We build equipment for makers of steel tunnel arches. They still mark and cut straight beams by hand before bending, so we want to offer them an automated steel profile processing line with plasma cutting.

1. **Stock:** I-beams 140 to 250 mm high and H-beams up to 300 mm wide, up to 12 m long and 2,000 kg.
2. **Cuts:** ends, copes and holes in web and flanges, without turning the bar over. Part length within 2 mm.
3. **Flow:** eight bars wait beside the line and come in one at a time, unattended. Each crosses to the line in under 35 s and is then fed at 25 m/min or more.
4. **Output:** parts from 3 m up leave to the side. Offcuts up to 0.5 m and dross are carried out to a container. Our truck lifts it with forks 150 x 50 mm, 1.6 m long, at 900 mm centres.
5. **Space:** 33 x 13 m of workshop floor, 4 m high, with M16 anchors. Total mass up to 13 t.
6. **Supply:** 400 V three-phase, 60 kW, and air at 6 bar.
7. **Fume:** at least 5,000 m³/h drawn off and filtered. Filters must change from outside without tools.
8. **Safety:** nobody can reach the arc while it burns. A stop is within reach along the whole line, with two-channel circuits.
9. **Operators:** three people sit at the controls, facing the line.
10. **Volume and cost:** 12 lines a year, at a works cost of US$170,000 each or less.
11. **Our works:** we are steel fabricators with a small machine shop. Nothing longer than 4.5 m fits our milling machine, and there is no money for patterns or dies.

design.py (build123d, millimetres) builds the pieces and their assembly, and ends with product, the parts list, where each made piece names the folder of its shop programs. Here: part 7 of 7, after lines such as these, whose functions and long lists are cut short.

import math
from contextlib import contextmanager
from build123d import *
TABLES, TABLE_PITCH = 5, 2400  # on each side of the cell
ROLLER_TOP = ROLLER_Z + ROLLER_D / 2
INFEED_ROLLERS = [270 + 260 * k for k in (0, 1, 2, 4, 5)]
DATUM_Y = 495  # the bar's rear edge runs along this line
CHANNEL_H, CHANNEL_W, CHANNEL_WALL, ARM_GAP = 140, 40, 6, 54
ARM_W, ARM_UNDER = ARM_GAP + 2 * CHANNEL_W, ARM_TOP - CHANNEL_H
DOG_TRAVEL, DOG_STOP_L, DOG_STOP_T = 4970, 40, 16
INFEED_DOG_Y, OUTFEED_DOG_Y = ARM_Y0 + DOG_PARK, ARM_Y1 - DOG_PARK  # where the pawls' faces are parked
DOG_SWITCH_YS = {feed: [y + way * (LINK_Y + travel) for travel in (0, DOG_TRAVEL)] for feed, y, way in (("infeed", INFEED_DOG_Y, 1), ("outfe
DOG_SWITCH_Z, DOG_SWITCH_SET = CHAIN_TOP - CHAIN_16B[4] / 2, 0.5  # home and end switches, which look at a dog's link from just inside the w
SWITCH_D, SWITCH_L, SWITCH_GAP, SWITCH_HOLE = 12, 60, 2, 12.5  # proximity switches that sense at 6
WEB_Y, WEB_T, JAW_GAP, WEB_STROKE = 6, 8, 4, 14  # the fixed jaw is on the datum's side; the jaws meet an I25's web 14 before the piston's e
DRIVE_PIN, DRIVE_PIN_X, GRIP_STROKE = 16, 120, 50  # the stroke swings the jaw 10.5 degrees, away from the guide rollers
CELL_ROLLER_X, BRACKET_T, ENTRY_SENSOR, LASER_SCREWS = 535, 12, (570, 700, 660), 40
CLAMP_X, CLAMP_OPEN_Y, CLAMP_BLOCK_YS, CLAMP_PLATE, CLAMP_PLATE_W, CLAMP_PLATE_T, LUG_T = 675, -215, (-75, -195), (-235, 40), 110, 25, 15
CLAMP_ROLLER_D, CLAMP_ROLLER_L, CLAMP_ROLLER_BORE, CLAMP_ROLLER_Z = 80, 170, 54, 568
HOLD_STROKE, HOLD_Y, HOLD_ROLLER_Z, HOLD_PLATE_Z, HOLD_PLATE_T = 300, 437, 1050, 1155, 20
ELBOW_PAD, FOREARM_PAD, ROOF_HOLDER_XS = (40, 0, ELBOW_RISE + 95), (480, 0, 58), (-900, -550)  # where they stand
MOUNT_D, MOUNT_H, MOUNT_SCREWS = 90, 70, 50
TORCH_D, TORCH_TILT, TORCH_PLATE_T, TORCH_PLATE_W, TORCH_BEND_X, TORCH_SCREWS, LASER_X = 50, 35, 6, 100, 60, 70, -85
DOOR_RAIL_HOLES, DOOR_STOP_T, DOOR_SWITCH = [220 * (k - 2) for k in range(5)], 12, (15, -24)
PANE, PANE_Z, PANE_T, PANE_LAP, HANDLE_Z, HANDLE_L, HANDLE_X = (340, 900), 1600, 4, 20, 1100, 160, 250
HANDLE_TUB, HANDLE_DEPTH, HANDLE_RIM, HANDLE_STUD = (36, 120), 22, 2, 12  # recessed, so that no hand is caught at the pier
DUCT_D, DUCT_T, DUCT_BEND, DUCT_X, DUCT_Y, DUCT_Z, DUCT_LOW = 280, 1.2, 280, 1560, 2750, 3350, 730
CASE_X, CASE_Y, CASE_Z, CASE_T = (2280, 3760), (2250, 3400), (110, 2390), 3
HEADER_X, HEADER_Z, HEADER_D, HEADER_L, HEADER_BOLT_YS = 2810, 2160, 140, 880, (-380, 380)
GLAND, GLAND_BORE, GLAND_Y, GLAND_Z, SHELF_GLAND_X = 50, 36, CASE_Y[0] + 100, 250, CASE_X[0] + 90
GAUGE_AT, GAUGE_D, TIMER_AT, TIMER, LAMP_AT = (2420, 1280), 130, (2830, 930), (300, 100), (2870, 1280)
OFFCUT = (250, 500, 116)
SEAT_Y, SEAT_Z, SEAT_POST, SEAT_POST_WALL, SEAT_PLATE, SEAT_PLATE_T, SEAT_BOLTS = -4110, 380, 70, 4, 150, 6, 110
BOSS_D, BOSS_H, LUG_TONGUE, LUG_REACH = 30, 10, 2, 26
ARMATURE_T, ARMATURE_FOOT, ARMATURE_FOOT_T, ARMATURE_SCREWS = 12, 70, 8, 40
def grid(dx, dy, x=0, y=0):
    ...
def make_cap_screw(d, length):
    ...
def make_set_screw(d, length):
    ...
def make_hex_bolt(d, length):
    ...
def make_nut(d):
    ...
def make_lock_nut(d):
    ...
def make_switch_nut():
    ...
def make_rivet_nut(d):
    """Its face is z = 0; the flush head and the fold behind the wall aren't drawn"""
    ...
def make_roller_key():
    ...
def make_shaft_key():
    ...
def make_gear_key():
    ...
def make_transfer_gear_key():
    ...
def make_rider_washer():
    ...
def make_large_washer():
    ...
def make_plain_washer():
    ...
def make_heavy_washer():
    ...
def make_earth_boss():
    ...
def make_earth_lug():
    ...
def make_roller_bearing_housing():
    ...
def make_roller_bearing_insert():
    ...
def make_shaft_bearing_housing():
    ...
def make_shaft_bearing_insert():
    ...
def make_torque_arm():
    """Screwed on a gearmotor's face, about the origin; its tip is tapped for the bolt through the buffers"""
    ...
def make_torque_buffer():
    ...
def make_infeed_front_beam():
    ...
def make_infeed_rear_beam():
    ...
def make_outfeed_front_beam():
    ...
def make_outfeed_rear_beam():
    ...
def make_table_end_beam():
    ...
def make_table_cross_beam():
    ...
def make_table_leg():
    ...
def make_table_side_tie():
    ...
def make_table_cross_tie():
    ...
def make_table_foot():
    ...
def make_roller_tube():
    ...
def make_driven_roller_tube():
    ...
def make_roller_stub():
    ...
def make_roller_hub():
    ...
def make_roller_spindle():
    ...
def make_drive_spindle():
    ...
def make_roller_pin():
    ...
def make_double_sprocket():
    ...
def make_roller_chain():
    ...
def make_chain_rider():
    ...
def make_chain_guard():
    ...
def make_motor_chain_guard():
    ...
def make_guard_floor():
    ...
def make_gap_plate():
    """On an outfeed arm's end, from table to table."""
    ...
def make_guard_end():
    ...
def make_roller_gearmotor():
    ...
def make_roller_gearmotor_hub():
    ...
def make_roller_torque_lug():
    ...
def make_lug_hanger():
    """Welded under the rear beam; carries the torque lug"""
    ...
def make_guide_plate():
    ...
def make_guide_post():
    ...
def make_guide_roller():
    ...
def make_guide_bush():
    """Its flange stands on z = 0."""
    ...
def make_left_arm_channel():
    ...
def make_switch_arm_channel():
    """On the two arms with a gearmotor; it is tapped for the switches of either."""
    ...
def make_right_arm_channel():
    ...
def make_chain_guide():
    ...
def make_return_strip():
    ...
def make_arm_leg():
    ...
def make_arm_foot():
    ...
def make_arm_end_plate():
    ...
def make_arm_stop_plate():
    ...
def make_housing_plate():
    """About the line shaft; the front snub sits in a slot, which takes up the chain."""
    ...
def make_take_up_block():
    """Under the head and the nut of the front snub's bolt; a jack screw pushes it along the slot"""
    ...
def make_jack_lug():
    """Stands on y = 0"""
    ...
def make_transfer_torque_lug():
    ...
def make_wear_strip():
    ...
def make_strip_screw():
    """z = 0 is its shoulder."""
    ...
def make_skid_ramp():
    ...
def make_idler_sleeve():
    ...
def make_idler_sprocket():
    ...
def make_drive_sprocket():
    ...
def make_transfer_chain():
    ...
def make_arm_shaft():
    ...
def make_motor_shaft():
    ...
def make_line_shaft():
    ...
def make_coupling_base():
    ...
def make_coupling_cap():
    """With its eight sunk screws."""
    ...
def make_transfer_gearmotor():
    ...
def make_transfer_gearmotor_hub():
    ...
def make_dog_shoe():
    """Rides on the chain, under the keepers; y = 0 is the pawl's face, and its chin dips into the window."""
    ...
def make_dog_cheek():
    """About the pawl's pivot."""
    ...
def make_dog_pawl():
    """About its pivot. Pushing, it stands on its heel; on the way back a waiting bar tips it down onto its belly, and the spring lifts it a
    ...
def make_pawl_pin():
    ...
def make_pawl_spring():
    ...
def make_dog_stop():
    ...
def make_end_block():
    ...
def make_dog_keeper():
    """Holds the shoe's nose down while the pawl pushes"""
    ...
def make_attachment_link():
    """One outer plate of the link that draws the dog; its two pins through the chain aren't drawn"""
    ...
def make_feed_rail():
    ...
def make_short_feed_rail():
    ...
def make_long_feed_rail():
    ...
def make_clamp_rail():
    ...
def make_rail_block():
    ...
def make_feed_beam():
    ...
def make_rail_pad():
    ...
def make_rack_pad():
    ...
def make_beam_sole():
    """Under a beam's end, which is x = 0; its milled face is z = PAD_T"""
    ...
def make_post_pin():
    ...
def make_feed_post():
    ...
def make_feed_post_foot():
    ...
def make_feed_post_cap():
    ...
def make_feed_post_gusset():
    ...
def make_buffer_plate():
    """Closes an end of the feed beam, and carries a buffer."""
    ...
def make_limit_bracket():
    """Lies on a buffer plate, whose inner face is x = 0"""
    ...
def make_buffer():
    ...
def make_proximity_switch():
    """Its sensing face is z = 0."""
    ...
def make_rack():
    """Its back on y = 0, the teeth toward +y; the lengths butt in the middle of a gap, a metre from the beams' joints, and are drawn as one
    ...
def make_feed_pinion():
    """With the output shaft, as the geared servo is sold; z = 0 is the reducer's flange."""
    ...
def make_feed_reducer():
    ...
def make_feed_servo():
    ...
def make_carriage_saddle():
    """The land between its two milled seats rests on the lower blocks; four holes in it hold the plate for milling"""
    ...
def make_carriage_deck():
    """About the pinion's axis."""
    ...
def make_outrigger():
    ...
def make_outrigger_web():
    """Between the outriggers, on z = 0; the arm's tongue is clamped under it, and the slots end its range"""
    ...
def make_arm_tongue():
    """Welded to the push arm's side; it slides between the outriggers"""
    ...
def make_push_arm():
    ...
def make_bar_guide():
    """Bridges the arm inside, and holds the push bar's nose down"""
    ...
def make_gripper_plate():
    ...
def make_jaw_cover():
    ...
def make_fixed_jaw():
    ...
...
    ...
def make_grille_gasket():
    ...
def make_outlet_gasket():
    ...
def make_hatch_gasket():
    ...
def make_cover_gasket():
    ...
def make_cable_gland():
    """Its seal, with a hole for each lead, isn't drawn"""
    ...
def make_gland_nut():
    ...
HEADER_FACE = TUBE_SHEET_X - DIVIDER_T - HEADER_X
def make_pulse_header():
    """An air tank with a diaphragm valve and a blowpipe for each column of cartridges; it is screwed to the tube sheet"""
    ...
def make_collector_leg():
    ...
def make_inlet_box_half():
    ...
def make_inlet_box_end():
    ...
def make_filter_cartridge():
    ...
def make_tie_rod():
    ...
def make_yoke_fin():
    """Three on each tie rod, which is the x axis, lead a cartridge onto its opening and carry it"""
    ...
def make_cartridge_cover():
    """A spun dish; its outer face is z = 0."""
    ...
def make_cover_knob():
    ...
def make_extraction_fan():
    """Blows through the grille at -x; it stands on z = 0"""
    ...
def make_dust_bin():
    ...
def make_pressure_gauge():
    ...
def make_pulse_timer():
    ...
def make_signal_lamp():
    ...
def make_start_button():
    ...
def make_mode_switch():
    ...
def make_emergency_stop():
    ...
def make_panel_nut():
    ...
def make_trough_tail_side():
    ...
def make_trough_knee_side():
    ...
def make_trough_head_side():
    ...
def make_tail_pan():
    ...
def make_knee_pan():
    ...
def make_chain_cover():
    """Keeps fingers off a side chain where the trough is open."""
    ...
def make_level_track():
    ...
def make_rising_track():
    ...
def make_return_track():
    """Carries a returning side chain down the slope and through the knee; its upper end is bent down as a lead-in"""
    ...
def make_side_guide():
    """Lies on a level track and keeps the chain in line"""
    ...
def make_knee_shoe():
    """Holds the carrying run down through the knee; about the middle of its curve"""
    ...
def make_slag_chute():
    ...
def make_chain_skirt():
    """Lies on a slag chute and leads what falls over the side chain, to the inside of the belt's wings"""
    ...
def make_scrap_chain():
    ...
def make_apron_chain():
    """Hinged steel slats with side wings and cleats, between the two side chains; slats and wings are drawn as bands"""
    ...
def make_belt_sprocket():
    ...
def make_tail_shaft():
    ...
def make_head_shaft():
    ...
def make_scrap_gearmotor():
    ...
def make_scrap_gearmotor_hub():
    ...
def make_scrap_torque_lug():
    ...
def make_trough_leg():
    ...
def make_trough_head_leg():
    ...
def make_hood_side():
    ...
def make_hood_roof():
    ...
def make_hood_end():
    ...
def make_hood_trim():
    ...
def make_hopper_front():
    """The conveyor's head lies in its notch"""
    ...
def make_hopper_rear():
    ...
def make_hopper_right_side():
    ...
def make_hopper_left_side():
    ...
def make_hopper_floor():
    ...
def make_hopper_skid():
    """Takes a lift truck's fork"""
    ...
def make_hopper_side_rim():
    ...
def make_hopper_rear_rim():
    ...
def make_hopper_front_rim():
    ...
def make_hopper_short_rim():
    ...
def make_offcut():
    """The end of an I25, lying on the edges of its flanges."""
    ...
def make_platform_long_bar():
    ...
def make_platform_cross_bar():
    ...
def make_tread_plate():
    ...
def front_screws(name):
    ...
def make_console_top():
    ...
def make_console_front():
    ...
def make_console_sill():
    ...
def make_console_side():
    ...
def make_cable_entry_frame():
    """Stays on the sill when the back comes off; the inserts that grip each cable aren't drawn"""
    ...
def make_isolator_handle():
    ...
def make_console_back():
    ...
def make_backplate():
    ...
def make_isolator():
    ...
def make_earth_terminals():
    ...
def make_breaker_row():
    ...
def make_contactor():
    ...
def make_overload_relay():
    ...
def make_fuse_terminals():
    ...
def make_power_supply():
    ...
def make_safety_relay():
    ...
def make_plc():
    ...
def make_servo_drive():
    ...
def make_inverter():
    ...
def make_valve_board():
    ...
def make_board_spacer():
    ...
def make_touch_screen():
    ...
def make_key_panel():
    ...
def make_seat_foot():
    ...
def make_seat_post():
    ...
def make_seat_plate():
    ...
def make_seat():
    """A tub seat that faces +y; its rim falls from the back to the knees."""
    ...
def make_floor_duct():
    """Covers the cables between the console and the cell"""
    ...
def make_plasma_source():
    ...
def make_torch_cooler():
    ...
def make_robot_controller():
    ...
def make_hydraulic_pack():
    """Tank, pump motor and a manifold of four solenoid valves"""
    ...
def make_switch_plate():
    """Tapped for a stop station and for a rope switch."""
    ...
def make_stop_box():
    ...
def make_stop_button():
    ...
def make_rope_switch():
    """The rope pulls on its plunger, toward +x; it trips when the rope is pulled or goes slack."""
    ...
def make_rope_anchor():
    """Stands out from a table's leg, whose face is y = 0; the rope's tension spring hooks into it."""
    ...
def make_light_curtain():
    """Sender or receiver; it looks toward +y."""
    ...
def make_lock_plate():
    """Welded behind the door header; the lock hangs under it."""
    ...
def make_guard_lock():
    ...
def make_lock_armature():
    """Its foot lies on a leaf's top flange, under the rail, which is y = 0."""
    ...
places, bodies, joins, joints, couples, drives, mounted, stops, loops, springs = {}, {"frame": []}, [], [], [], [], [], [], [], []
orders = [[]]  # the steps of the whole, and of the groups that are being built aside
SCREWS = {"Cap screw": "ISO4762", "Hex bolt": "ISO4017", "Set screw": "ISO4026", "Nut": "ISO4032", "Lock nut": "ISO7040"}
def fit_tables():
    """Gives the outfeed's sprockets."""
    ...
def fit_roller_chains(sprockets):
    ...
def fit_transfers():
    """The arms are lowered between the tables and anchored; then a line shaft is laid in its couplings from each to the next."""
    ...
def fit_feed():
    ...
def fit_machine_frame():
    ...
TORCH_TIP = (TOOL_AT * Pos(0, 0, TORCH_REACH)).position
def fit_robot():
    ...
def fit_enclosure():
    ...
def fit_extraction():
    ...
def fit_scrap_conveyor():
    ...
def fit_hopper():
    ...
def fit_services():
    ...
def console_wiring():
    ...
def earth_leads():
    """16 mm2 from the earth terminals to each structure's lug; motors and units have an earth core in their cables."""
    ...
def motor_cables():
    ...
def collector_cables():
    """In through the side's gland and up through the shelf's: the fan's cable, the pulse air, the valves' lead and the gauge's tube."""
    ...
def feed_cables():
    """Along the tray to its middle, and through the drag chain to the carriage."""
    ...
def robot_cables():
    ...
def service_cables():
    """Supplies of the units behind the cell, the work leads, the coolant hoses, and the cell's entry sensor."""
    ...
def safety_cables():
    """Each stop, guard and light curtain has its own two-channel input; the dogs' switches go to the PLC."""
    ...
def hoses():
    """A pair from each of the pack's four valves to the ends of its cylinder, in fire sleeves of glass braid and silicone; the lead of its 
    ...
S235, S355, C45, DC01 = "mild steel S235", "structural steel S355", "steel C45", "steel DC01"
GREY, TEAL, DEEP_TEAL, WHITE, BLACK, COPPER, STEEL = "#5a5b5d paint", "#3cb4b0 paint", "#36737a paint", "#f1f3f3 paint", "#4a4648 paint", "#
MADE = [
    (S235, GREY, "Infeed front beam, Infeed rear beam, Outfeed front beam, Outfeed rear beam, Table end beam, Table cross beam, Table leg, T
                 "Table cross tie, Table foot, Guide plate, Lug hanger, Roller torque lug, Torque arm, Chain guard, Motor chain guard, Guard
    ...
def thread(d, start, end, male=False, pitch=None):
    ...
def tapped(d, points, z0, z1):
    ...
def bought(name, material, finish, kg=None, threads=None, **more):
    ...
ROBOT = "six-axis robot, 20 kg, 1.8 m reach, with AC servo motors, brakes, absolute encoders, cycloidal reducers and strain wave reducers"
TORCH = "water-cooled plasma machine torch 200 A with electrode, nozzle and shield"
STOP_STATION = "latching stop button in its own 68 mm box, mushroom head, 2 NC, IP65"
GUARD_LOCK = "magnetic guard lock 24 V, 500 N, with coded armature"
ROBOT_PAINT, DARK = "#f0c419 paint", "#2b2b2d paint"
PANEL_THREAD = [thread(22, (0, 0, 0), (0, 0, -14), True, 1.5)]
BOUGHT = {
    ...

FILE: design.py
    **{f"Robot {link}": bought(ROBOT, material, ROBOT_PAINT, kg, pad and tapped(6, holder_screws(*pad[:2]), pad[2], pad[2] - 12))
       for link, material, kg, pad in (("base", "cast iron", 44, None), ("turret", "cast iron", 48, None), ("upper arm", "cast iron", 38, None),
                                       ("elbow", "aluminium", 20, ELBOW_PAD), ("forearm", "aluminium", 8, FOREARM_PAD), ("wrist", "aluminium", 1.2, None))},
    "Lead holder": bought("dress pack holder with split sliding ring 56", "PA6", "black plastic"),
    "Contact brush": bought("earthing contact brush 250 A, bronze wire, with M10 stud", "bronze", "bronze", 0.8),
    "Stop box": bought(STOP_STATION, "PC", "yellow plastic", 0.15),
    "Stop button": bought(STOP_STATION, "PA6", "red plastic"),
    "Rope switch": bought("rope pull emergency stop switch, 2 NC, with 15 m of rope and its tension spring", "zinc alloy", "yellow paint", 0.7),
    "Light curtain": bought("safety light curtain 30 x 1000, type 4, 24 V, with blanking, sender or receiver", "aluminium", "yellow paint", 1.3),
    "Guard lock": bought(GUARD_LOCK, "steel", "black plastic", 0.6),
    "Lock armature": bought(GUARD_LOCK, "steel", "zinc steel", None, tapped(6, [(s * ARMATURE_SCREWS / 2, 0) for s in (-1, 1)], 0, ARMATURE_FOOT_T)),
    **{f"{size} {part}": bought(ROBOT, "steel", finish) for size in ("Main", "Elbow", "Forearm", "Roll", "Wrist")
       for part, finish in (("reducer", "blackened steel"), ("reducer output", STEEL), ("servo rotor", STEEL)) if (size, part) != ("Wrist", "reducer output")},
    **{f"{size} servo": bought(ROBOT, "aluminium", DARK, kg) for size, kg in (("Main", 8), ("Elbow", 4), ("Forearm", 2.5), ("Roll", 2), ("Wrist", 0.6))},
    "Tool flange": bought(ROBOT, "steel", STEEL, None, tapped(6, TOOL_SCREWS, 0, -12)),
    "Breakaway mount": bought("torch collision sensor for ISO 9409-1-50-4-M6", "aluminium", "aluminium", None, tapped(6, MOUNT_HOLES, MOUNT_H, MOUNT_H - 14)),
    "Torch": bought(TORCH, "brass", "black plastic", 1.6, tapped(6, [(0, s * TORCH_SCREWS / 2) for s in (-1, 1)], 0, -14)),
    "Torch nozzle": bought(TORCH, "copper", "copper", 0.3),
    "Measuring laser": bought("laser distance sensor 24 V with sliding lens guard", "aluminium", "#3a5fa0 paint", 0.45, tapped(6, [(0, s * LASER_SCREWS / 2) for s in (-1, 1)], 0, 14)),
    "Door pane": bought("welding screen, dark green polycarbonate 4 mm, with elastic foam tape round its rim", "PC", "dark green plastic"),
    "Door handle": bought("recessed tray handle 50 x 190 with two M6 studs", "zinc alloy", "black paint", None,
                          [thread(6, (0, s * HANDLE_L / 2, 0), (0, s * HANDLE_L / 2, HANDLE_STUD), True) for s in (-1, 1)]),
    "Duct elbow": bought("pressed duct bend 280, 90 degrees", S235, WHITE),
    "Filter cartridge": bought("flame-retardant filter cartridge 270 x 900, with its end gaskets", "polyester", "white", 6),
    "Tie rod": bought("threaded rod M12 x 925, plain", S235, "steel", None, [thread(12, (0, 0, 0), (0, 0, -60), True)]),
    "Cover knob": bought("star knob 120 with blind M12 brass insert and sealing face", "PA6", "#24484c plastic", None, tapped(12, [(0, 0)], 0, 38)),
    "Extraction fan": bought("centrifugal fan 400 V 7.5 kW, 6000 m3/h", "steel", GREY, 120),
    "Dust bin": bought("galvanised steel dust pan 760 x 1000", "steel", "zinc steel"),
    "Pulse header": bought("pulse-jet header, 12 l air tank 6 bar, with three 24 V diaphragm valves and blowpipes", "steel", GREY, 22,
                           [thread(10, (HEADER_FACE, y, 0), (HEADER_FACE - 20, y, 0)) for y in HEADER_BOLT_YS]),
    **{f"{lid} gasket": bought("self-adhesive EPDM foam tape 20 x 14", "EPDM foam", "black rubber") for lid in ("Grille", "Outlet", "Hatch", "Cover")},
    "Earth boss": bought("weld-on earthing boss 30 x 10, tapped M6", S235, "steel", None, tapped(6, [(0, 0)], 0, BOSS_H)),
    "Earth lug": bought("tubular cable lug 16 mm2 for M6", "copper", "tin"),
    "Cable gland": bought("cable gland M50 x 1.5 with multi-hole seal, nylon, IP68", "PA6", "light grey plastic", None, [thread(GLAND, (0, 0, 0), (0, 0, -15), True, 1.5)]),
    "Gland nut": bought("gland locknut M50 x 1.5", "PA6", "light grey plastic", None, [thread(GLAND, (0, 0, 0), (0, 0, 10), pitch=1.5)]),
    "Pressure gauge": bought("differential pressure gauge 130, 0 to 3 kPa", "aluminium", WHITE, 0.5, tapped(5, [(y - GAUGE_AT[0], 0) for y, _ in GAUGE_SCREWS], 0, 12)),
    "Pulse timer": bought("filter cleaning controller 24 V", "ABS", "#c8d8da plastic", 0.8, tapped(5, [(y - TIMER_AT[0], 0) for y, _ in TIMER_SCREWS], 0, 12)),
    "Signal lamp": bought("pilot lamp 22 mm, 24 V", "PA6", "grey plastic", None, PANEL_THREAD),
    "Start button": bought("push button 22 mm, 1 NO", "PA6", "green plastic", None, PANEL_THREAD),
    "Mode switch": bought("key selector switch 22 mm", "PA6", "black plastic", None, PANEL_THREAD),
    "Emergency stop": bought("emergency stop button 22 mm, 40 mm head, 2 NC", "PA6", "red plastic", None, PANEL_THREAD),
    "Panel nut": bought("fixing nut M22 x 1.5", "PA6", "grey plastic", None, [thread(22, (0, 0, 0), (0, 0, 6), pitch=1.5)]),
    **{name: bought(title, "PC-ABS V0", finish, kg) for name, title, finish, kg in (
        ("Isolator", "main isolator 400 V 160 A", "grey plastic", 1.6), ("Breaker row", "circuit breakers 400 V on a 160 A busbar, three-pole, 80, 40, 25, 16, 16 and 6 A", "white plastic", 2.1),
        ("Contactor", "safety contactor 400 V 65 A, coil 24 V", "grey plastic", 1), ("Power supply", "power supply 24 V 20 A", "aluminium", 1.4),
        ("Overload relay", "thermal overload relay 400 V, 12 to 18 A", "grey plastic", 0.3), ("Fuse terminals", "row of fuse terminals 24 V, 4, 6 and 10 A", "grey plastic", 0.2),
        ("Safety relay", "modular safety relay 24 V, 16 two-channel inputs, with guard lock outputs", "yellow plastic", 0.9),
        ("PLC", "PLC 24 V with fieldbus and 64 inputs and outputs", "dark grey plastic", 1.5),
        ("Servo drive", "servo drive 400 V 2 kW, 18 A peak, with safe torque off and brake output", "dark grey plastic", 2.8),
        ("Inverter", "frequency inverter 400 V 2.2 kW with safe torque off and brake output", "dark grey plastic", 1.9),
        ("Earth terminals", "row of earth terminals 16 to 50 mm2", "green plastic", 0.9))},
    "Isolator handle": bought("padlockable door handle with shaft, for the isolator", "PA6", "red plastic", 0.5, PANEL_THREAD),
    "Cable entry frame": bought("split cable entry frame with strain-relieving inserts", "PA6", "black plastic"),
    "Board spacer": bought("spacer sleeve 3.2 x 6 x 10", "PA6", "white plastic"),
    "Touch screen": bought("industrial panel computer 19 inch, 24 V 60 W", "aluminium", "#626466 paint", 6, tapped(5, front_screws("Touch screen"), 0, 9)),
    "Key panel": bought("machine control key panel 24 V, 24 keys, with fieldbus", "aluminium", "#d5d8da paint", 1.2, tapped(5, front_screws("Key panel"), 0, 9)),
    "Seat": bought("moulded tub seat with four M8 inserts", "PP", "#3cc4b0 plastic", 6, tapped(8, grid(SEAT_BOLTS, SEAT_BOLTS), 0, 18)),
    "Plasma source": bought("plasma power source 400 V 200 A", "steel", "#c9cacc paint", 230),
    "Torch cooler": bought("torch water cooler 230 V 600 W", "steel", "#c9cacc paint", 45),
    "Robot controller": bought("robot controller 400 V 5 kVA with fieldbus, plasma interface and safe zone monitoring", "steel", "#c9cacc paint", 140),
    "Hydraulic pack": bought("hydraulic power pack 400 V 3 kW, 60 bar, with four 24 V solenoid valves", "steel", GREY, 130),
    "Offcut": bought("offcut of an I25 beam", S235, "#6a5c56 paint", prop=True),
}


def piece_list():
    made = {name: {"folder": name.lower().replace(" ", "_").replace("-", "_"), "material": material, "finish": finish}
            for material, finish, names in MADE for name in names.split(", ")}
    made["Front post"]["folder"] = made["Corner post"]["folder"]
    made["Door stop"]["threads"] = [thread(SWITCH_D, (0, *DOOR_SWITCH), (DOOR_STOP_T, *DOOR_SWITCH), pitch=1)]
    made["Switch arm channel"]["threads"] = [thread(SWITCH_D, *((x, y, DOG_SWITCH_Z - ARM_UNDER) for x in (0, -CHANNEL_WALL)), pitch=1) for ys in DOG_SWITCH_YS.values() for y in ys]
    fasteners = {name: {"bought": f"{SCREWS[kind]} {size}"} for name in places for kind, _, size in [name.rpartition(" ")] if kind in SCREWS}
    return made | BOUGHT | fasteners


def robot_pose(*angles):
    return {f"J{k + 1}": angle for k, angle in enumerate(angles)}


def clamps(side, top):
    return {f"{end} {name}": travel for end in ("entry", "exit") for name, travel in (("clamp", side), ("hold-down", top))}


BAR_FRONT, BAR_TOP = DATUM_Y - OFFCUT[2], ROLLER_TOP + OFFCUT[0]
SHOW = [({"infeed transfer": BAR_FRONT - INFEED_DOG_Y, "gripper": GRIP_STROKE}, 0.8), ({"feed": -60}, 0.1), ({"gripper": WEB_STROKE}, 0.2),
        ({"feed": -9500, "infeed transfer": 0}, 1.1),
        (clamps(BAR_FRONT - CLAMP_ROLLER_D / 2 - CLAMP_OPEN_Y, HOLD_ROLLER_Z - CLAMP_ROLLER_D / 2 - BAR_TOP), 0.3),
        (robot_pose(14, 30, -54, -33, -51, 169), 0.7), (robot_pose(15, 33, -48, -41, -49, 165), 0.4), (robot_pose(5, 41, -40, -12, -42, 30), 0.5),
        (robot_pose(4, 48, -46, -18, -71, 30), 0.4), (robot_pose(0, 0, 0, 0, 0, 0) | clamps(0, 0), 0.6),
        ({"outfeed rollers": 1440, "scrap conveyor": 360}, 0.5), ({"outfeed transfer": DOG_TRAVEL, "feed": 0}, 1)]


def copies(name, shape):
    return [at * shape for at in places[name]]


if __name__ == "__main__":
    fit_scrap_conveyor()
    fit_machine_frame()
    fit_robot()
    roller_sprockets = fit_tables()
    fit_transfers()
    fit_roller_chains(roller_sprockets)
    fit_enclosure()
    fit_feed()
    fit_extraction()
    fit_hopper()
    fit_services()

    assembly = Compound(children=[
        *copies("Trough tail side", make_trough_tail_side()),  # Trough tail side
        *copies("Trough knee side", make_trough_knee_side()),  # Trough knee side
        *copies("Trough head side", make_trough_head_side()),  # Trough head side
        *copies("Tail pan", make_tail_pan()),  # Tail pan
        *copies("Knee pan", make_knee_pan()),  # Knee pan
        *copies("Level track", make_level_track()),  # Level track
        *copies("Side guide", make_side_guide()),  # Side guide
        *copies("Return track", make_return_track()),  # Return track
        *copies("Rising track", make_rising_track()),  # Rising track
        *copies("Knee shoe", make_knee_shoe()),  # Knee shoe
        *copies("Slag chute", make_slag_chute()),  # Slag chute
        *copies("Chain skirt", make_chain_skirt()),  # Chain skirt
        *copies("Trough leg", make_trough_leg()),  # Trough leg
        *copies("Table foot", make_table_foot()),  # Table foot
        *copies("Trough head leg", make_trough_head_leg()),  # Trough head leg
        *copies("Scrap torque lug", make_scrap_torque_lug()),  # Scrap torque lug
        *copies("Switch plate", make_switch_plate()),  # Switch plate
        *copies("Stop box", make_stop_box()),  # Stop box
        *copies("Stop button", make_stop_button()),  # Stop button
        *copies("Chain cover", make_chain_cover()),  # Chain cover
        *copies("Hood side", make_hood_side()),  # Hood side
        *copies("Hood roof", make_hood_roof()),  # Hood roof
        *copies("Hood end", make_hood_end()),  # Hood end
        *copies("Hood trim", make_hood_trim()),  # Hood trim
        *copies("Belt sprocket", make_belt_sprocket()),  # Belt sprocket
        *copies("Tail shaft", make_tail_shaft()),  # Tail shaft
        *copies("Roller key", make_roller_key()),  # Roller key
        *copies("Roller bearing housing", make_roller_bearing_housing()),  # Roller bearing housing
        *copies("Roller bearing insert", make_roller_bearing_insert()),  # Roller bearing insert
        *copies("Head shaft", make_head_shaft()),  # Head shaft
        *copies("Scrap chain", make_scrap_chain()),  # Scrap chain
        *copies("Apron chain", make_apron_chain()),  # Apron chain
        *copies("Gear key", make_gear_key()),  # Gear key
        *copies("Scrap gearmotor", make_scrap_gearmotor()),  # Scrap gearmotor
        *copies("Scrap gearmotor hub", make_scrap_gearmotor_hub()),  # Scrap gearmotor hub
        *copies("Torque arm", make_torque_arm()),  # Torque arm
        *copies("Torque buffer", make_torque_buffer()),  # Torque buffer
        *copies("Large washer", make_large_washer()),  # Large washer
        *copies("Base front spar", make_base_front_spar()),  # Base front spar
        *copies("Cable cover", make_cable_cover()),  # Cable cover
        *copies("Base side spar", make_base_side_spar()),  # Base side spar
        *copies("Portal column", make_portal_column()),  # Portal column
        *copies("Portal beam", make_portal_beam()),  # Portal beam
        *copies("Bench stub", make_bench_stub()),  # Bench stub
        *copies("Left bench", make_left_bench()),  # Left bench
        *copies("Bench leg", make_bench_leg()),  # Bench leg
        *copies("Frame pad", make_frame_pad()),  # Frame pad
        *copies("Roller bracket", make_roller_bracket()),  # Roller bracket
        *copies("Datum pad", make_datum_pad()),  # Datum pad
        *copies("Datum post", make_datum_post()),  # Datum post
        *copies("Brush bracket", make_brush_bracket()),  # Brush bracket
        *copies("Right bench", make_right_bench()),  # Right bench
        *copies("Sensor bracket", make_sensor_bracket()),  # Sensor bracket
        *copies("Portal tie", make_portal_tie()),  # Portal tie
        *copies("Pedestal stool", make_pedestal_stool()),  # Pedestal stool
        *copies("Pedestal spar", make_pedestal_spar()),  # Pedestal spar
        *copies("Pedestal column", make_pedestal_column()),  # Pedestal column
        *copies("Pedestal plate", make_pedestal_plate()),  # Pedestal plate
        *copies("Earth boss", make_earth_boss()),  # Earth boss
        *copies("Earth lug", make_earth_lug()),  # Earth lug
        *copies("Measuring laser", make_measuring_laser()),  # Measuring laser
        *copies("Roller tube", make_roller_tube()),  # Roller tube
        *copies("Roller stub", make_roller_stub()),  # Roller stub
        *copies("Clamp roller", make_clamp_roller()),  # Clamp roller
        *copies("Ball bearing inner ring", make_ball_bearing_inner_ring()),  # Ball bearing inner ring
        *copies("Ball bearing outer ring", make_ball_bearing_outer_ring()),  # Ball bearing outer ring
        *copies("Bearing spacer", make_bearing_spacer()),  # Bearing spacer
        *copies("Heavy washer", make_heavy_washer()),  # Heavy washer
        *copies("Clamp rail", make_clamp_rail()),  # Clamp rail
        *copies("Rail block", make_rail_block()),  # Rail block
        *copies("Clamp slide", make_clamp_slide()),  # Clamp slide
        *copies("Clamp lug", make_clamp_lug()),  # Clamp lug
        *copies("Clamp post", make_clamp_post()),  # Clamp post
        *copies("Clamp cylinder", make_clamp_cylinder()),  # Clamp cylinder
        *copies("Clamp cylinder rod", make_clamp_cylinder_rod()),  # Clamp cylinder rod
        *copies("Spark hood", make_spark_hood()),  # Spark hood
        *copies("Hold-down cylinder", make_hold_down_cylinder()),  # Hold-down cylinder
        *copies("Hold-down rod", make_hold_down_rod()),  # Hold-down rod
        *copies("Hold-down plate", make_hold_down_plate()),  # Hold-down plate
        *copies("Hold-down lug", make_hold_down_lug()),  # Hold-down lug
        *copies("Hold-down post", make_hold_down_post()),  # Hold-down post
        *copies("Contact brush", make_contact_brush()),  # Contact brush
        *copies("Light curtain", make_light_curtain()),  # Light curtain
        *copies("Robot base", make_robot_base()),  # Robot base
        *copies("Robot turret", make_robot_turret()),  # Robot turret
        *copies("Robot upper arm", make_robot_upper_arm()),  # Robot upper arm
        *copies("Robot elbow", make_robot_elbow()),  # Robot elbow
        *copies("Robot forearm", make_robot_forearm()),  # Robot forearm
        *copies("Robot wrist", make_robot_wrist()),  # Robot wrist
        *copies("Main reducer", make_main_reducer()),  # Main reducer
        *copies("Main servo", make_main_servo()),  # Main servo
        *copies("Main reducer output", make_main_reducer_output()),  # Main reducer output
        *copies("Main servo rotor", make_main_servo_rotor()),  # Main servo rotor
        *copies("Elbow reducer", make_elbow_reducer()),  # Elbow reducer
        *copies("Elbow servo", make_elbow_servo()),  # Elbow servo
        *copies("Elbow reducer output", make_elbow_reducer_output()),  # Elbow reducer output
        *copies("Elbow servo rotor", make_elbow_servo_rotor()),  # Elbow servo rotor
        *copies("Forearm reducer", make_forearm_reducer()),  # Forearm reducer
        *copies("Forearm servo", make_forearm_servo()),  # Forearm servo
        *copies("Forearm reducer output", make_forearm_reducer_output()),  # Forearm reducer output
        *copies("Forearm servo rotor", make_forearm_servo_rotor()),  # Forearm servo rotor
        *copies("Roll reducer", make_roll_reducer()),  # Roll reducer
        *copies("Roll servo", make_roll_servo()),  # Roll servo
        *copies("Roll reducer output", make_roll_reducer_output()),  # Roll reducer output
        *copies("Roll servo rotor", make_roll_servo_rotor()),  # Roll servo rotor
        *copies("Wrist reducer", make_wrist_reducer()),  # Wrist reducer
        *copies("Wrist servo", make_wrist_servo()),  # Wrist servo
        *copies("Tool flange", make_tool_flange()),  # Tool flange
        *copies("Wrist servo rotor", make_wrist_servo_rotor()),  # Wrist servo rotor
        *copies("Lead holder", make_lead_holder()),  # Lead holder
        *copies("Breakaway mount", make_breakaway_mount()),  # Breakaway mount
        *copies("Torch bracket", make_torch_bracket()),  # Torch bracket
        *copies("Torch", make_torch()),  # Torch
        *copies("Torch nozzle", make_torch_nozzle()),  # Torch nozzle
        *copies("Infeed front beam", make_infeed_front_beam()),  # Infeed front beam
        *copies("Table end beam", make_table_end_beam()),  # Table end beam
        *copies("Table cross beam", make_table_cross_beam()),  # Table cross beam
        *copies("Infeed rear beam", make_infeed_rear_beam()),  # Infeed rear beam
        *copies("Table leg", make_table_leg()),  # Table leg
        *copies("Table side tie", make_table_side_tie()),  # Table side tie
        *copies("Table cross tie", make_table_cross_tie()),  # Table cross tie
        *copies("Guide plate", make_guide_plate()),  # Guide plate
        *copies("Guide post", make_guide_post()),  # Guide post
        *copies("Rope switch", make_rope_switch()),  # Rope switch
        *copies("Guide roller", make_guide_roller()),  # Guide roller
        *copies("Guide bush", make_guide_bush()),  # Guide bush
        *copies("Rope anchor", make_rope_anchor()),  # Rope anchor
        *copies("Outfeed front beam", make_outfeed_front_beam()),  # Outfeed front beam
        *copies("Outfeed rear beam", make_outfeed_rear_beam()),  # Outfeed rear beam
        *copies("Guard floor", make_guard_floor()),  # Guard floor
        *copies("Guard end", make_guard_end()),  # Guard end
        *copies("Lug hanger", make_lug_hanger()),  # Lug hanger
        *copies("Roller torque lug", make_roller_torque_lug()),  # Roller torque lug
        *copies("Driven roller tube", make_driven_roller_tube()),  # Driven roller tube
        *copies("Roller hub", make_roller_hub()),  # Roller hub
        *copies("Drive spindle", make_drive_spindle()),  # Drive spindle
        *copies("Roller pin", make_roller_pin()),  # Roller pin
        *copies("Double sprocket", make_double_sprocket()),  # Double sprocket
        *copies("Roller gearmotor", make_roller_gearmotor()),  # Roller gearmotor
        *copies("Roller gearmotor hub", make_roller_gearmotor_hub()),  # Roller gearmotor hub
        *copies("Roller spindle", make_roller_spindle()),  # Roller spindle
        *copies("Chain rider", make_chain_rider()),  # Chain rider
        *copies("Rider washer", make_rider_washer()),  # Rider washer
        *copies("Switch arm channel", make_switch_arm_channel()),  # Switch arm channel
        *copies("Chain guide", make_chain_guide()),  # Chain guide
        *copies("Dog stop", make_dog_stop()),  # Dog stop
        *copies("Right arm channel", make_right_arm_channel()),  # Right arm channel
        *copies("Dog keeper", make_dog_keeper()),  # Dog keeper
        *copies("Skid ramp", make_skid_ramp()),  # Skid ramp
        *copies("Return strip", make_return_strip()),  # Return strip
        *copies("Arm end plate", make_arm_end_plate()),  # Arm end plate
        *copies("Gap plate", make_gap_plate()),  # Gap plate
        *copies("Housing plate", make_housing_plate()),  # Housing plate
        *copies("Arm leg", make_arm_leg()),  # Arm leg
        *copies("Arm foot", make_arm_foot()),  # Arm foot
        *copies("Jack lug", make_jack_lug()),  # Jack lug
        *copies("Transfer torque lug", make_transfer_torque_lug()),  # Transfer torque lug
        *copies("Drive sprocket", make_drive_sprocket()),  # Drive sprocket
        *copies("Motor shaft", make_motor_shaft()),  # Motor shaft
        *copies("Shaft key", make_shaft_key()),  # Shaft key
        *copies("Shaft bearing housing", make_shaft_bearing_housing()),  # Shaft bearing housing
        *copies("Shaft bearing insert", make_shaft_bearing_insert()),  # Shaft bearing insert
        *copies("Idler sleeve", make_idler_sleeve()),  # Idler sleeve
        *copies("Idler sprocket", make_idler_sprocket()),  # Idler sprocket
        *copies("Take-up block", make_take_up_block()),  # Take-up block
        *copies("Transfer chain", make_transfer_chain()),  # Transfer chain
        *copies("Dog shoe", make_dog_shoe()),  # Dog shoe
        *copies("Dog cheek", make_dog_cheek()),  # Dog cheek
        *copies("Attachment link", make_attachment_link()),  # Attachment link
        *copies("Pawl spring", make_pawl_spring()),  # Pawl spring
        *copies("Dog pawl", make_dog_pawl()),  # Dog pawl
        *copies("Pawl pin", make_pawl_pin()),  # Pawl pin
        *copies("End block", make_end_block()),  # End block
        *copies("Wear strip", make_wear_strip()),  # Wear strip
        *copies("Strip screw", make_strip_screw()),  # Strip screw
        *copies("Proximity switch", make_proximity_switch()),  # Proximity switch
        *copies("Switch nut", make_switch_nut()),  # Switch nut
        *copies("Transfer gear key", make_transfer_gear_key()),  # Transfer gear key
        *copies("Transfer gearmotor", make_transfer_gearmotor()),  # Transfer gearmotor
        *copies("Transfer gearmotor hub", make_transfer_gearmotor_hub()),  # Transfer gearmotor hub
        *copies("Left arm channel", make_left_arm_channel()),  # Left arm channel
        *copies("Arm shaft", make_arm_shaft()),  # Arm shaft
        *copies("Coupling base", make_coupling_base()),  # Coupling base
        *copies("Line shaft", make_line_shaft()),  # Line shaft
        *copies("Coupling cap", make_coupling_cap()),  # Coupling cap
        *copies("Arm stop plate", make_arm_stop_plate()),  # Arm stop plate
        *copies("Roller chain", make_roller_chain()),  # Roller chain
        *copies("Motor chain guard", make_motor_chain_guard()),  # Motor chain guard
        *copies("Chain guard", make_chain_guard()),  # Chain guard
        *copies("Door track", make_door_track()),  # Door track
        *copies("Post foot", make_post_foot()),  # Post foot
        *copies("Front post", make_front_post()),  # Front post
        *copies("Corner post", make_corner_post()),  # Corner post
        *copies("Kick panel", make_kick_panel()),  # Kick panel
        *copies("Wall panel", make_wall_panel()),  # Wall panel
        *copies("Rear panel", make_rear_panel()),  # Rear panel
        *copies("Inlet wall panel", make_inlet_wall_panel()),  # Inlet wall panel
        *copies("Inlet foot", make_inlet_foot()),  # Inlet foot
        *copies("Air inlet", make_air_inlet()),  # Air inlet
        *copies("Port panel", make_port_panel()),  # Port panel
        *copies("Curtain angle", make_curtain_angle()),  # Curtain angle
        *copies("Entry curtain", make_entry_curtain()),  # Entry curtain
        *copies("Curtain bar", make_curtain_bar()),  # Curtain bar
        *copies("Exit curtain", make_exit_curtain()),  # Exit curtain
        *copies("Pier kick panel", make_pier_kick_panel()),  # Pier kick panel
        *copies("Pier panel", make_pier_panel()),  # Pier panel
        *copies("Sill panel", make_sill_panel()),  # Sill panel
        *copies("Lintel panel", make_lintel_panel()),  # Lintel panel
        *copies("Roof side bar", make_roof_side_bar()),  # Roof side bar
        *copies("Roof front bar", make_roof_front_bar()),  # Roof front bar
        *copies("Door header", make_door_header()),  # Door header
        *copies("Roof joist", make_roof_joist()),  # Roof joist
        *copies("Rear joist", make_rear_joist()),  # Rear joist
        *copies("Roof rear bar", make_roof_rear_bar()),  # Roof rear bar
        *copies("Roof sheet", make_roof_sheet()),  # Roof sheet
        *copies("Roof middle sheet", make_roof_middle_sheet()),  # Roof middle sheet
        *copies("Left roof trim", make_left_roof_trim()),  # Left roof trim
        *copies("Door stop", make_door_stop()),  # Door stop
        *copies("Lock plate", make_lock_plate()),  # Lock plate
        *copies("Right roof trim", make_right_roof_trim()),  # Right roof trim
        *copies("Door rail", make_door_rail()),  # Door rail
        *copies("Door block", make_door_block()),  # Door block
        *copies("Door leaf", make_door_leaf()),  # Door leaf
        *copies("Door pane", make_door_pane()),  # Door pane
        *copies("Door handle", make_door_handle()),  # Door handle
        *copies("Lock armature", make_lock_armature()),  # Lock armature
        *copies("Guard lock", make_guard_lock()),  # Guard lock
        *copies("Feed post foot", make_feed_post_foot()),  # Feed post foot
        *copies("Feed post", make_feed_post()),  # Feed post
        *copies("Feed post gusset", make_feed_post_gusset()),  # Feed post gusset
        *copies("Feed post cap", make_feed_post_cap()),  # Feed post cap
        *copies("Feed beam", make_feed_beam()),  # Feed beam
        *copies("Rail pad", make_rail_pad()),  # Rail pad
        *copies("Rack pad", make_rack_pad()),  # Rack pad
        *copies("Beam sole", make_beam_sole()),  # Beam sole
        *copies("Buffer plate", make_buffer_plate()),  # Buffer plate
        *copies("Limit bracket", make_limit_bracket()),  # Limit bracket
        *copies("Post pin", make_post_pin()),  # Post pin
        *copies("Short feed rail", make_short_feed_rail()),  # Short feed rail
        *copies("Feed rail", make_feed_rail()),  # Feed rail
        *copies("Long feed rail", make_long_feed_rail()),  # Long feed rail
        *copies("Rack", make_rack()),  # Rack
        *copies("Cable tray", make_cable_tray()),  # Cable tray
        *copies("Carriage saddle", make_carriage_saddle()),  # Carriage saddle
        *copies("Outrigger", make_outrigger()),  # Outrigger
        *copies("Outrigger web", make_outrigger_web()),  # Outrigger web
        *copies("Carriage deck", make_carriage_deck()),  # Carriage deck
        *copies("Push arm", make_push_arm()),  # Push arm
        *copies("Arm tongue", make_arm_tongue()),  # Arm tongue
        *copies("Bar guide", make_bar_guide()),  # Bar guide
        *copies("Gripper plate", make_gripper_plate()),  # Gripper plate
        *copies("Push bar", make_push_bar()),  # Push bar
        *copies("Crosshead", make_crosshead()),  # Crosshead
        *copies("Gripper cylinder", make_gripper_cylinder()),  # Gripper cylinder
        *copies("Gripper cylinder rod", make_gripper_cylinder_rod()),  # Gripper cylinder rod
        *copies("Drive pin", make_drive_pin()),  # Drive pin
        *copies("Swing jaw", make_swing_jaw()),  # Swing jaw
        *copies("Fixed jaw", make_fixed_jaw()),  # Fixed jaw
        *copies("Jaw spacer", make_jaw_spacer()),  # Jaw spacer
        *copies("Jaw cover", make_jaw_cover()),  # Jaw cover
        *copies("Jaw pivot", make_jaw_pivot()),  # Jaw pivot
        *copies("Plain washer", make_plain_washer()),  # Plain washer
        *copies("Feed reducer", make_feed_reducer()),  # Feed reducer
        *copies("Feed servo", make_feed_servo()),  # Feed servo
        *copies("Feed pinion", make_feed_pinion()),  # Feed pinion
        *copies("Buffer", make_buffer()),  # Buffer
        *copies("Collector lid", make_collector_lid()),  # Collector lid
        *copies("Collector inlet side", make_collector_inlet_side()),  # Collector inlet side
        *copies("Collector front", make_collector_front()),  # Collector front
        *copies("Fan shelf", make_fan_shelf()),  # Fan shelf
        *copies("Tube sheet", make_tube_sheet()),  # Tube sheet
        *copies("Tie rod", make_tie_rod()),  # Tie rod
        *copies("Yoke fin", make_yoke_fin()),  # Yoke fin
        *copies("Collector long rib", make_collector_long_rib()),  # Collector long rib
        *copies("Collector rear", make_collector_rear()),  # Collector rear
        *copies("Collector service side", make_collector_service_side()),  # Collector service side
        *copies("Collector short rib", make_collector_short_rib()),  # Collector short rib
        *copies("Collector leg", make_collector_leg()),  # Collector leg
        *copies("Inlet box half", make_inlet_box_half()),  # Inlet box half
        *copies("Inlet box end", make_inlet_box_end()),  # Inlet box end
        *copies("Grille frame", make_grille_frame()),  # Grille frame
        *copies("Hatch frame", make_hatch_frame()),  # Hatch frame
        *copies("Cable gland", make_cable_gland()),  # Cable gland
        *copies("Gland nut", make_gland_nut()),  # Gland nut
        *copies("Pulse header", make_pulse_header()),  # Pulse header

        *copies("Extraction fan", make_extraction_fan()),  # Extraction fan
        *copies("Outlet gasket", make_outlet_gasket()),  # Outlet gasket
        *copies("Grille gasket", make_grille_gasket()),  # Grille gasket
        *copies("Fan grille", make_fan_grille()),  # Fan grille
        *copies("Pressure gauge", make_pressure_gauge()),  # Pressure gauge
        *copies("Pulse timer", make_pulse_timer()),  # Pulse timer
        *copies("Signal lamp", make_signal_lamp()),  # Signal lamp
        *copies("Panel nut", make_panel_nut()),  # Panel nut
        *copies("Dust bin", make_dust_bin()),  # Dust bin
        *copies("Hatch gasket", make_hatch_gasket()),  # Hatch gasket
        *copies("Dust hatch", make_dust_hatch()),  # Dust hatch
        *copies("Cover gasket", make_cover_gasket()),  # Cover gasket
        *copies("Filter cartridge", make_filter_cartridge()),  # Filter cartridge
        *copies("Cartridge cover", make_cartridge_cover()),  # Cartridge cover
        *copies("Cover knob", make_cover_knob()),  # Cover knob
        *copies("Duct flange", make_duct_flange()),  # Duct flange
        *copies("Riser duct", make_riser_duct()),  # Riser duct
        *copies("Duct elbow", make_duct_elbow()),  # Duct elbow
        *copies("Roof duct", make_roof_duct()),  # Roof duct
        *copies("Side duct", make_side_duct()),  # Side duct
        *copies("Drop duct", make_drop_duct()),  # Drop duct
        *copies("Hopper floor", make_hopper_floor()),  # Hopper floor
        *copies("Hopper front", make_hopper_front()),  # Hopper front
        *copies("Hopper rear", make_hopper_rear()),  # Hopper rear
        *copies("Hopper left side", make_hopper_left_side()),  # Hopper left side
        *copies("Hopper side rim", make_hopper_side_rim()),  # Hopper side rim
        *copies("Hopper short rim", make_hopper_short_rim()),  # Hopper short rim
        *copies("Hopper skid", make_hopper_skid()),  # Hopper skid
        *copies("Hopper right side", make_hopper_right_side()),  # Hopper right side
        *copies("Hopper front rim", make_hopper_front_rim()),  # Hopper front rim
        *copies("Hopper rear rim", make_hopper_rear_rim()),  # Hopper rear rim
        *copies("Offcut", make_offcut()),  # Offcut
        *copies("Platform long bar", make_platform_long_bar()),  # Platform long bar
        *copies("Platform cross bar", make_platform_cross_bar()),  # Platform cross bar
        *copies("Tread plate", make_tread_plate()),  # Tread plate
        *copies("Console side", make_console_side()),  # Console side
        *copies("Console top", make_console_top()),  # Console top
        *copies("Console front", make_console_front()),  # Console front
        *copies("Console sill", make_console_sill()),  # Console sill
        *copies("Backplate", make_backplate()),  # Backplate
        *copies("Isolator", make_isolator()),  # Isolator
        *copies("Breaker row", make_breaker_row()),  # Breaker row
        *copies("Contactor", make_contactor()),  # Contactor
        *copies("Power supply", make_power_supply()),  # Power supply
        *copies("Safety relay", make_safety_relay()),  # Safety relay
        *copies("PLC", make_plc()),  # PLC
        *copies("Servo drive", make_servo_drive()),  # Servo drive
        *copies("Inverter", make_inverter()),  # Inverter
        *copies("Overload relay", make_overload_relay()),  # Overload relay
        *copies("Earth terminals", make_earth_terminals()),  # Earth terminals
        *copies("Fuse terminals", make_fuse_terminals()),  # Fuse terminals
        *copies("Board spacer", make_board_spacer()),  # Board spacer
        *copies("Valve board", make_valve_board()),  # Valve board
        *copies("Touch screen", make_touch_screen()),  # Touch screen
        *copies("Key panel", make_key_panel()),  # Key panel
        *copies("Mode switch", make_mode_switch()),  # Mode switch
        *copies("Start button", make_start_button()),  # Start button
        *copies("Emergency stop", make_emergency_stop()),  # Emergency stop
        *copies("Cable entry frame", make_cable_entry_frame()),  # Cable entry frame
        *copies("Console back", make_console_back()),  # Console back
        *copies("Isolator handle", make_isolator_handle()),  # Isolator handle
        *copies("Seat foot", make_seat_foot()),  # Seat foot
        *copies("Seat post", make_seat_post()),  # Seat post
        *copies("Seat plate", make_seat_plate()),  # Seat plate
        *copies("Seat", make_seat()),  # Seat
        *copies("Floor duct", make_floor_duct()),  # Floor duct
        *copies("Plasma source", make_plasma_source()),  # Plasma source
        *copies("Torch cooler", make_torch_cooler()),  # Torch cooler
        *copies("Robot controller", make_robot_controller()),  # Robot controller
        *copies("Hydraulic pack", make_hydraulic_pack()),  # Hydraulic pack
        *copies("Cap screw M10x110", make_cap_screw(10, 110)),  # Cap screw M10x110
        *copies("Cap screw M10x20", make_cap_screw(10, 20)),  # Cap screw M10x20
        *copies("Cap screw M12x40", make_cap_screw(12, 40)),  # Cap screw M12x40
        *copies("Cap screw M12x55", make_cap_screw(12, 55)),  # Cap screw M12x55
        *copies("Cap screw M16x50", make_cap_screw(16, 50)),  # Cap screw M16x50
        *copies("Cap screw M3x20", make_cap_screw(3, 20)),  # Cap screw M3x20
        *copies("Cap screw M4x10", make_cap_screw(4, 10)),  # Cap screw M4x10
        *copies("Cap screw M5x10", make_cap_screw(5, 10)),  # Cap screw M5x10
        *copies("Cap screw M5x16", make_cap_screw(5, 16)),  # Cap screw M5x16
        *copies("Cap screw M5x30", make_cap_screw(5, 30)),  # Cap screw M5x30
        *copies("Cap screw M6x10", make_cap_screw(6, 10)),  # Cap screw M6x10
        *copies("Cap screw M6x16", make_cap_screw(6, 16)),  # Cap screw M6x16
        *copies("Cap screw M6x20", make_cap_screw(6, 20)),  # Cap screw M6x20
        *copies("Cap screw M6x30", make_cap_screw(6, 30)),  # Cap screw M6x30
        *copies("Cap screw M6x55", make_cap_screw(6, 55)),  # Cap screw M6x55
        *copies("Cap screw M8x16", make_cap_screw(8, 16)),  # Cap screw M8x16
        *copies("Cap screw M8x20", make_cap_screw(8, 20)),  # Cap screw M8x20
        *copies("Cap screw M8x25", make_cap_screw(8, 25)),  # Cap screw M8x25
        *copies("Cap screw M8x30", make_cap_screw(8, 30)),  # Cap screw M8x30
        *copies("Cap screw M8x35", make_cap_screw(8, 35)),  # Cap screw M8x35
        *copies("Hex bolt M10x110", make_hex_bolt(10, 110)),  # Hex bolt M10x110
        *copies("Hex bolt M10x25", make_hex_bolt(10, 25)),  # Hex bolt M10x25
        *copies("Hex bolt M10x30", make_hex_bolt(10, 30)),  # Hex bolt M10x30
        *copies("Hex bolt M12x25", make_hex_bolt(12, 25)),  # Hex bolt M12x25
        *copies("Hex bolt M12x80", make_hex_bolt(12, 80)),  # Hex bolt M12x80
        *copies("Hex bolt M16x100", make_hex_bolt(16, 100)),  # Hex bolt M16x100
        *copies("Hex bolt M16x140", make_hex_bolt(16, 140)),  # Hex bolt M16x140
        *copies("Hex bolt M16x35", make_hex_bolt(16, 35)),  # Hex bolt M16x35
        *copies("Hex bolt M16x90", make_hex_bolt(16, 90)),  # Hex bolt M16x90
        *copies("Hex bolt M8x80", make_hex_bolt(8, 80)),  # Hex bolt M8x80
        *copies("Lock nut M10", make_lock_nut(10)),  # Lock nut M10
        *copies("Lock nut M12", make_lock_nut(12)),  # Lock nut M12
        *copies("Lock nut M16", make_lock_nut(16)),  # Lock nut M16
        *copies("Lock nut M20", make_lock_nut(20)),  # Lock nut M20
        *copies("Lock nut M6", make_lock_nut(6)),  # Lock nut M6
        *copies("Lock nut M8", make_lock_nut(8)),  # Lock nut M8
        *copies("Nut M8", make_nut(8)),  # Nut M8
        *copies("Rivet nut M10", make_rivet_nut(10)),  # Rivet nut M10
        *copies("Rivet nut M3", make_rivet_nut(3)),  # Rivet nut M3
        *copies("Rivet nut M5", make_rivet_nut(5)),  # Rivet nut M5
        *copies("Rivet nut M6", make_rivet_nut(6)),  # Rivet nut M6
        *copies("Rivet nut M8", make_rivet_nut(8)),  # Rivet nut M8
        *copies("Set screw M6x6", make_set_screw(6, 6)),  # Set screw M6x6
        *copies("Set screw M8x10", make_set_screw(8, 10)),  # Set screw M8x10
        *copies("Set screw M8x16", make_set_screw(8, 16)),  # Set screw M8x16
    ])

    product = {
        "name": "Steel profile processing line with a plasma cutting robot",
        "yearly": 12,
        "pieces": piece_list(),
        "bodies": bodies,
        "joins": joins,
        "joints": joints,
        "stops": stops,
        "loops": loops,
        "springs": springs,
        "couples": couples,
        "drives": drives,
        "tools": [{"on": "Torch nozzle-1", "at": list(TORCH_TIP), "payload_kg": 12}],  # what torch, laser and leads leave of the robot's 20 kg
        # Rails: 400 V 3~ with neutral and earth, 160 A from the works, 32 mm (50 mm2) through the isolator to the breakers' busbar;
        #   24 V 20 A from the power supply, through the fuse terminals: 4 A for the safety relay, 10 A for the PLC and the screens, 6 A for the valve board.
        # Through a 40 A breaker and contactors 1 and 2 in series, which the safety relay drops:
        #   feed servo, 2 kW, 18 A peak, with its brake and encoder: servo drive, 18 mm hybrid cable, drag chain;
        #   infeed, outfeed and roller gearmotors, 1.5 kW, 3.6 A each, with brakes and encoders: inverters 1 to 3, 14 mm hybrid cables;
        #   scrap gearmotor, 0.37 kW, 1.1 A, with its encoder: inverter 4, which trips at a stall, 12 mm cable.
        # From the breakers, each with a pair for the stop circuit: plasma source, 70 A, 22 mm (it feeds the cooler); robot controller, 8 A, 16 mm
        #   (its harness reaches the six servos, brakes and encoders; the wrist laser and the breakaway mount have their own leads); hydraulic pack, 7 A, 14 mm.
        # Through contactor 3, from the PLC, and the overload relay: fan, 15 A, 18 mm, with 24 V cores for the lamp and the pulse timer, which works the header's valves.
        # Cutting: the PLC gives the robot controller the job, the bar's place and "clamped", and gets "clear", by an 8 mm fieldbus cable; the controller starts the arc
        #   and reads "arc on" and its voltage by a 10 mm cable to the plasma source. The 200 A return through the two brushes and their 16 mm work leads.
        # Safety relay, two channels each: the desk's stop button, five stop stations, two stop ropes, two light curtains, each door's switch and lock, and an 8 mm link
        #   to the robot controller, whose zone monitor keeps arm and torch inside the enclosure and which reports the breakaway mount. The doors unlock at standstill.
        # On 24 V: four solenoid valves, 1.2 A each, from the valve board, 12 mm cable; the cylinders' four position sensors: PLC, 10 mm cable;
        #   the gripper's sensors, the coil that starts its 230 V pump, both limit switches: PLC, 14 mm cable; the transfers' home and end switches,
        #   entry laser, screens, key panels, start button and mode switch: PLC.
        # A hybrid cable is drawn to one terminal, though its cores fan out to several (the pump's to contactor 2)
        "cables": console_wiring() + earth_leads() + motor_cables() + collector_cables() + feed_cables() + robot_cables() + service_cables() + safety_cables() + hoses(),
        "order": orders[0],
        "show": [{"move": move, "seconds": seconds} for move, seconds in SHOW],
        "carries": [{"on": [f"Roller tube-{k + 3}" for k in range(TABLES * len(INFEED_ROLLERS))], "newtons": 19620},  # a 2000 kg bar
                    {"on": ["Seat-2"], "newtons": 1100}],
        "stands": False,
        "mounted": mounted,  # anchored, but for the hopper, the platform, the floor duct and the four units behind the cell, which only stand on the floor
        "spec": {"grams": 10_000_000, "volts": 400, "watts": 60000,
                 "flows": [{"of": "air", "bar": 0.03, "in": [0, 0, RISER_Z + 50], "out": [CASE_X[0] - 50, DUCT_Y, DUCT_LOW], "bore": 250}]},
    }
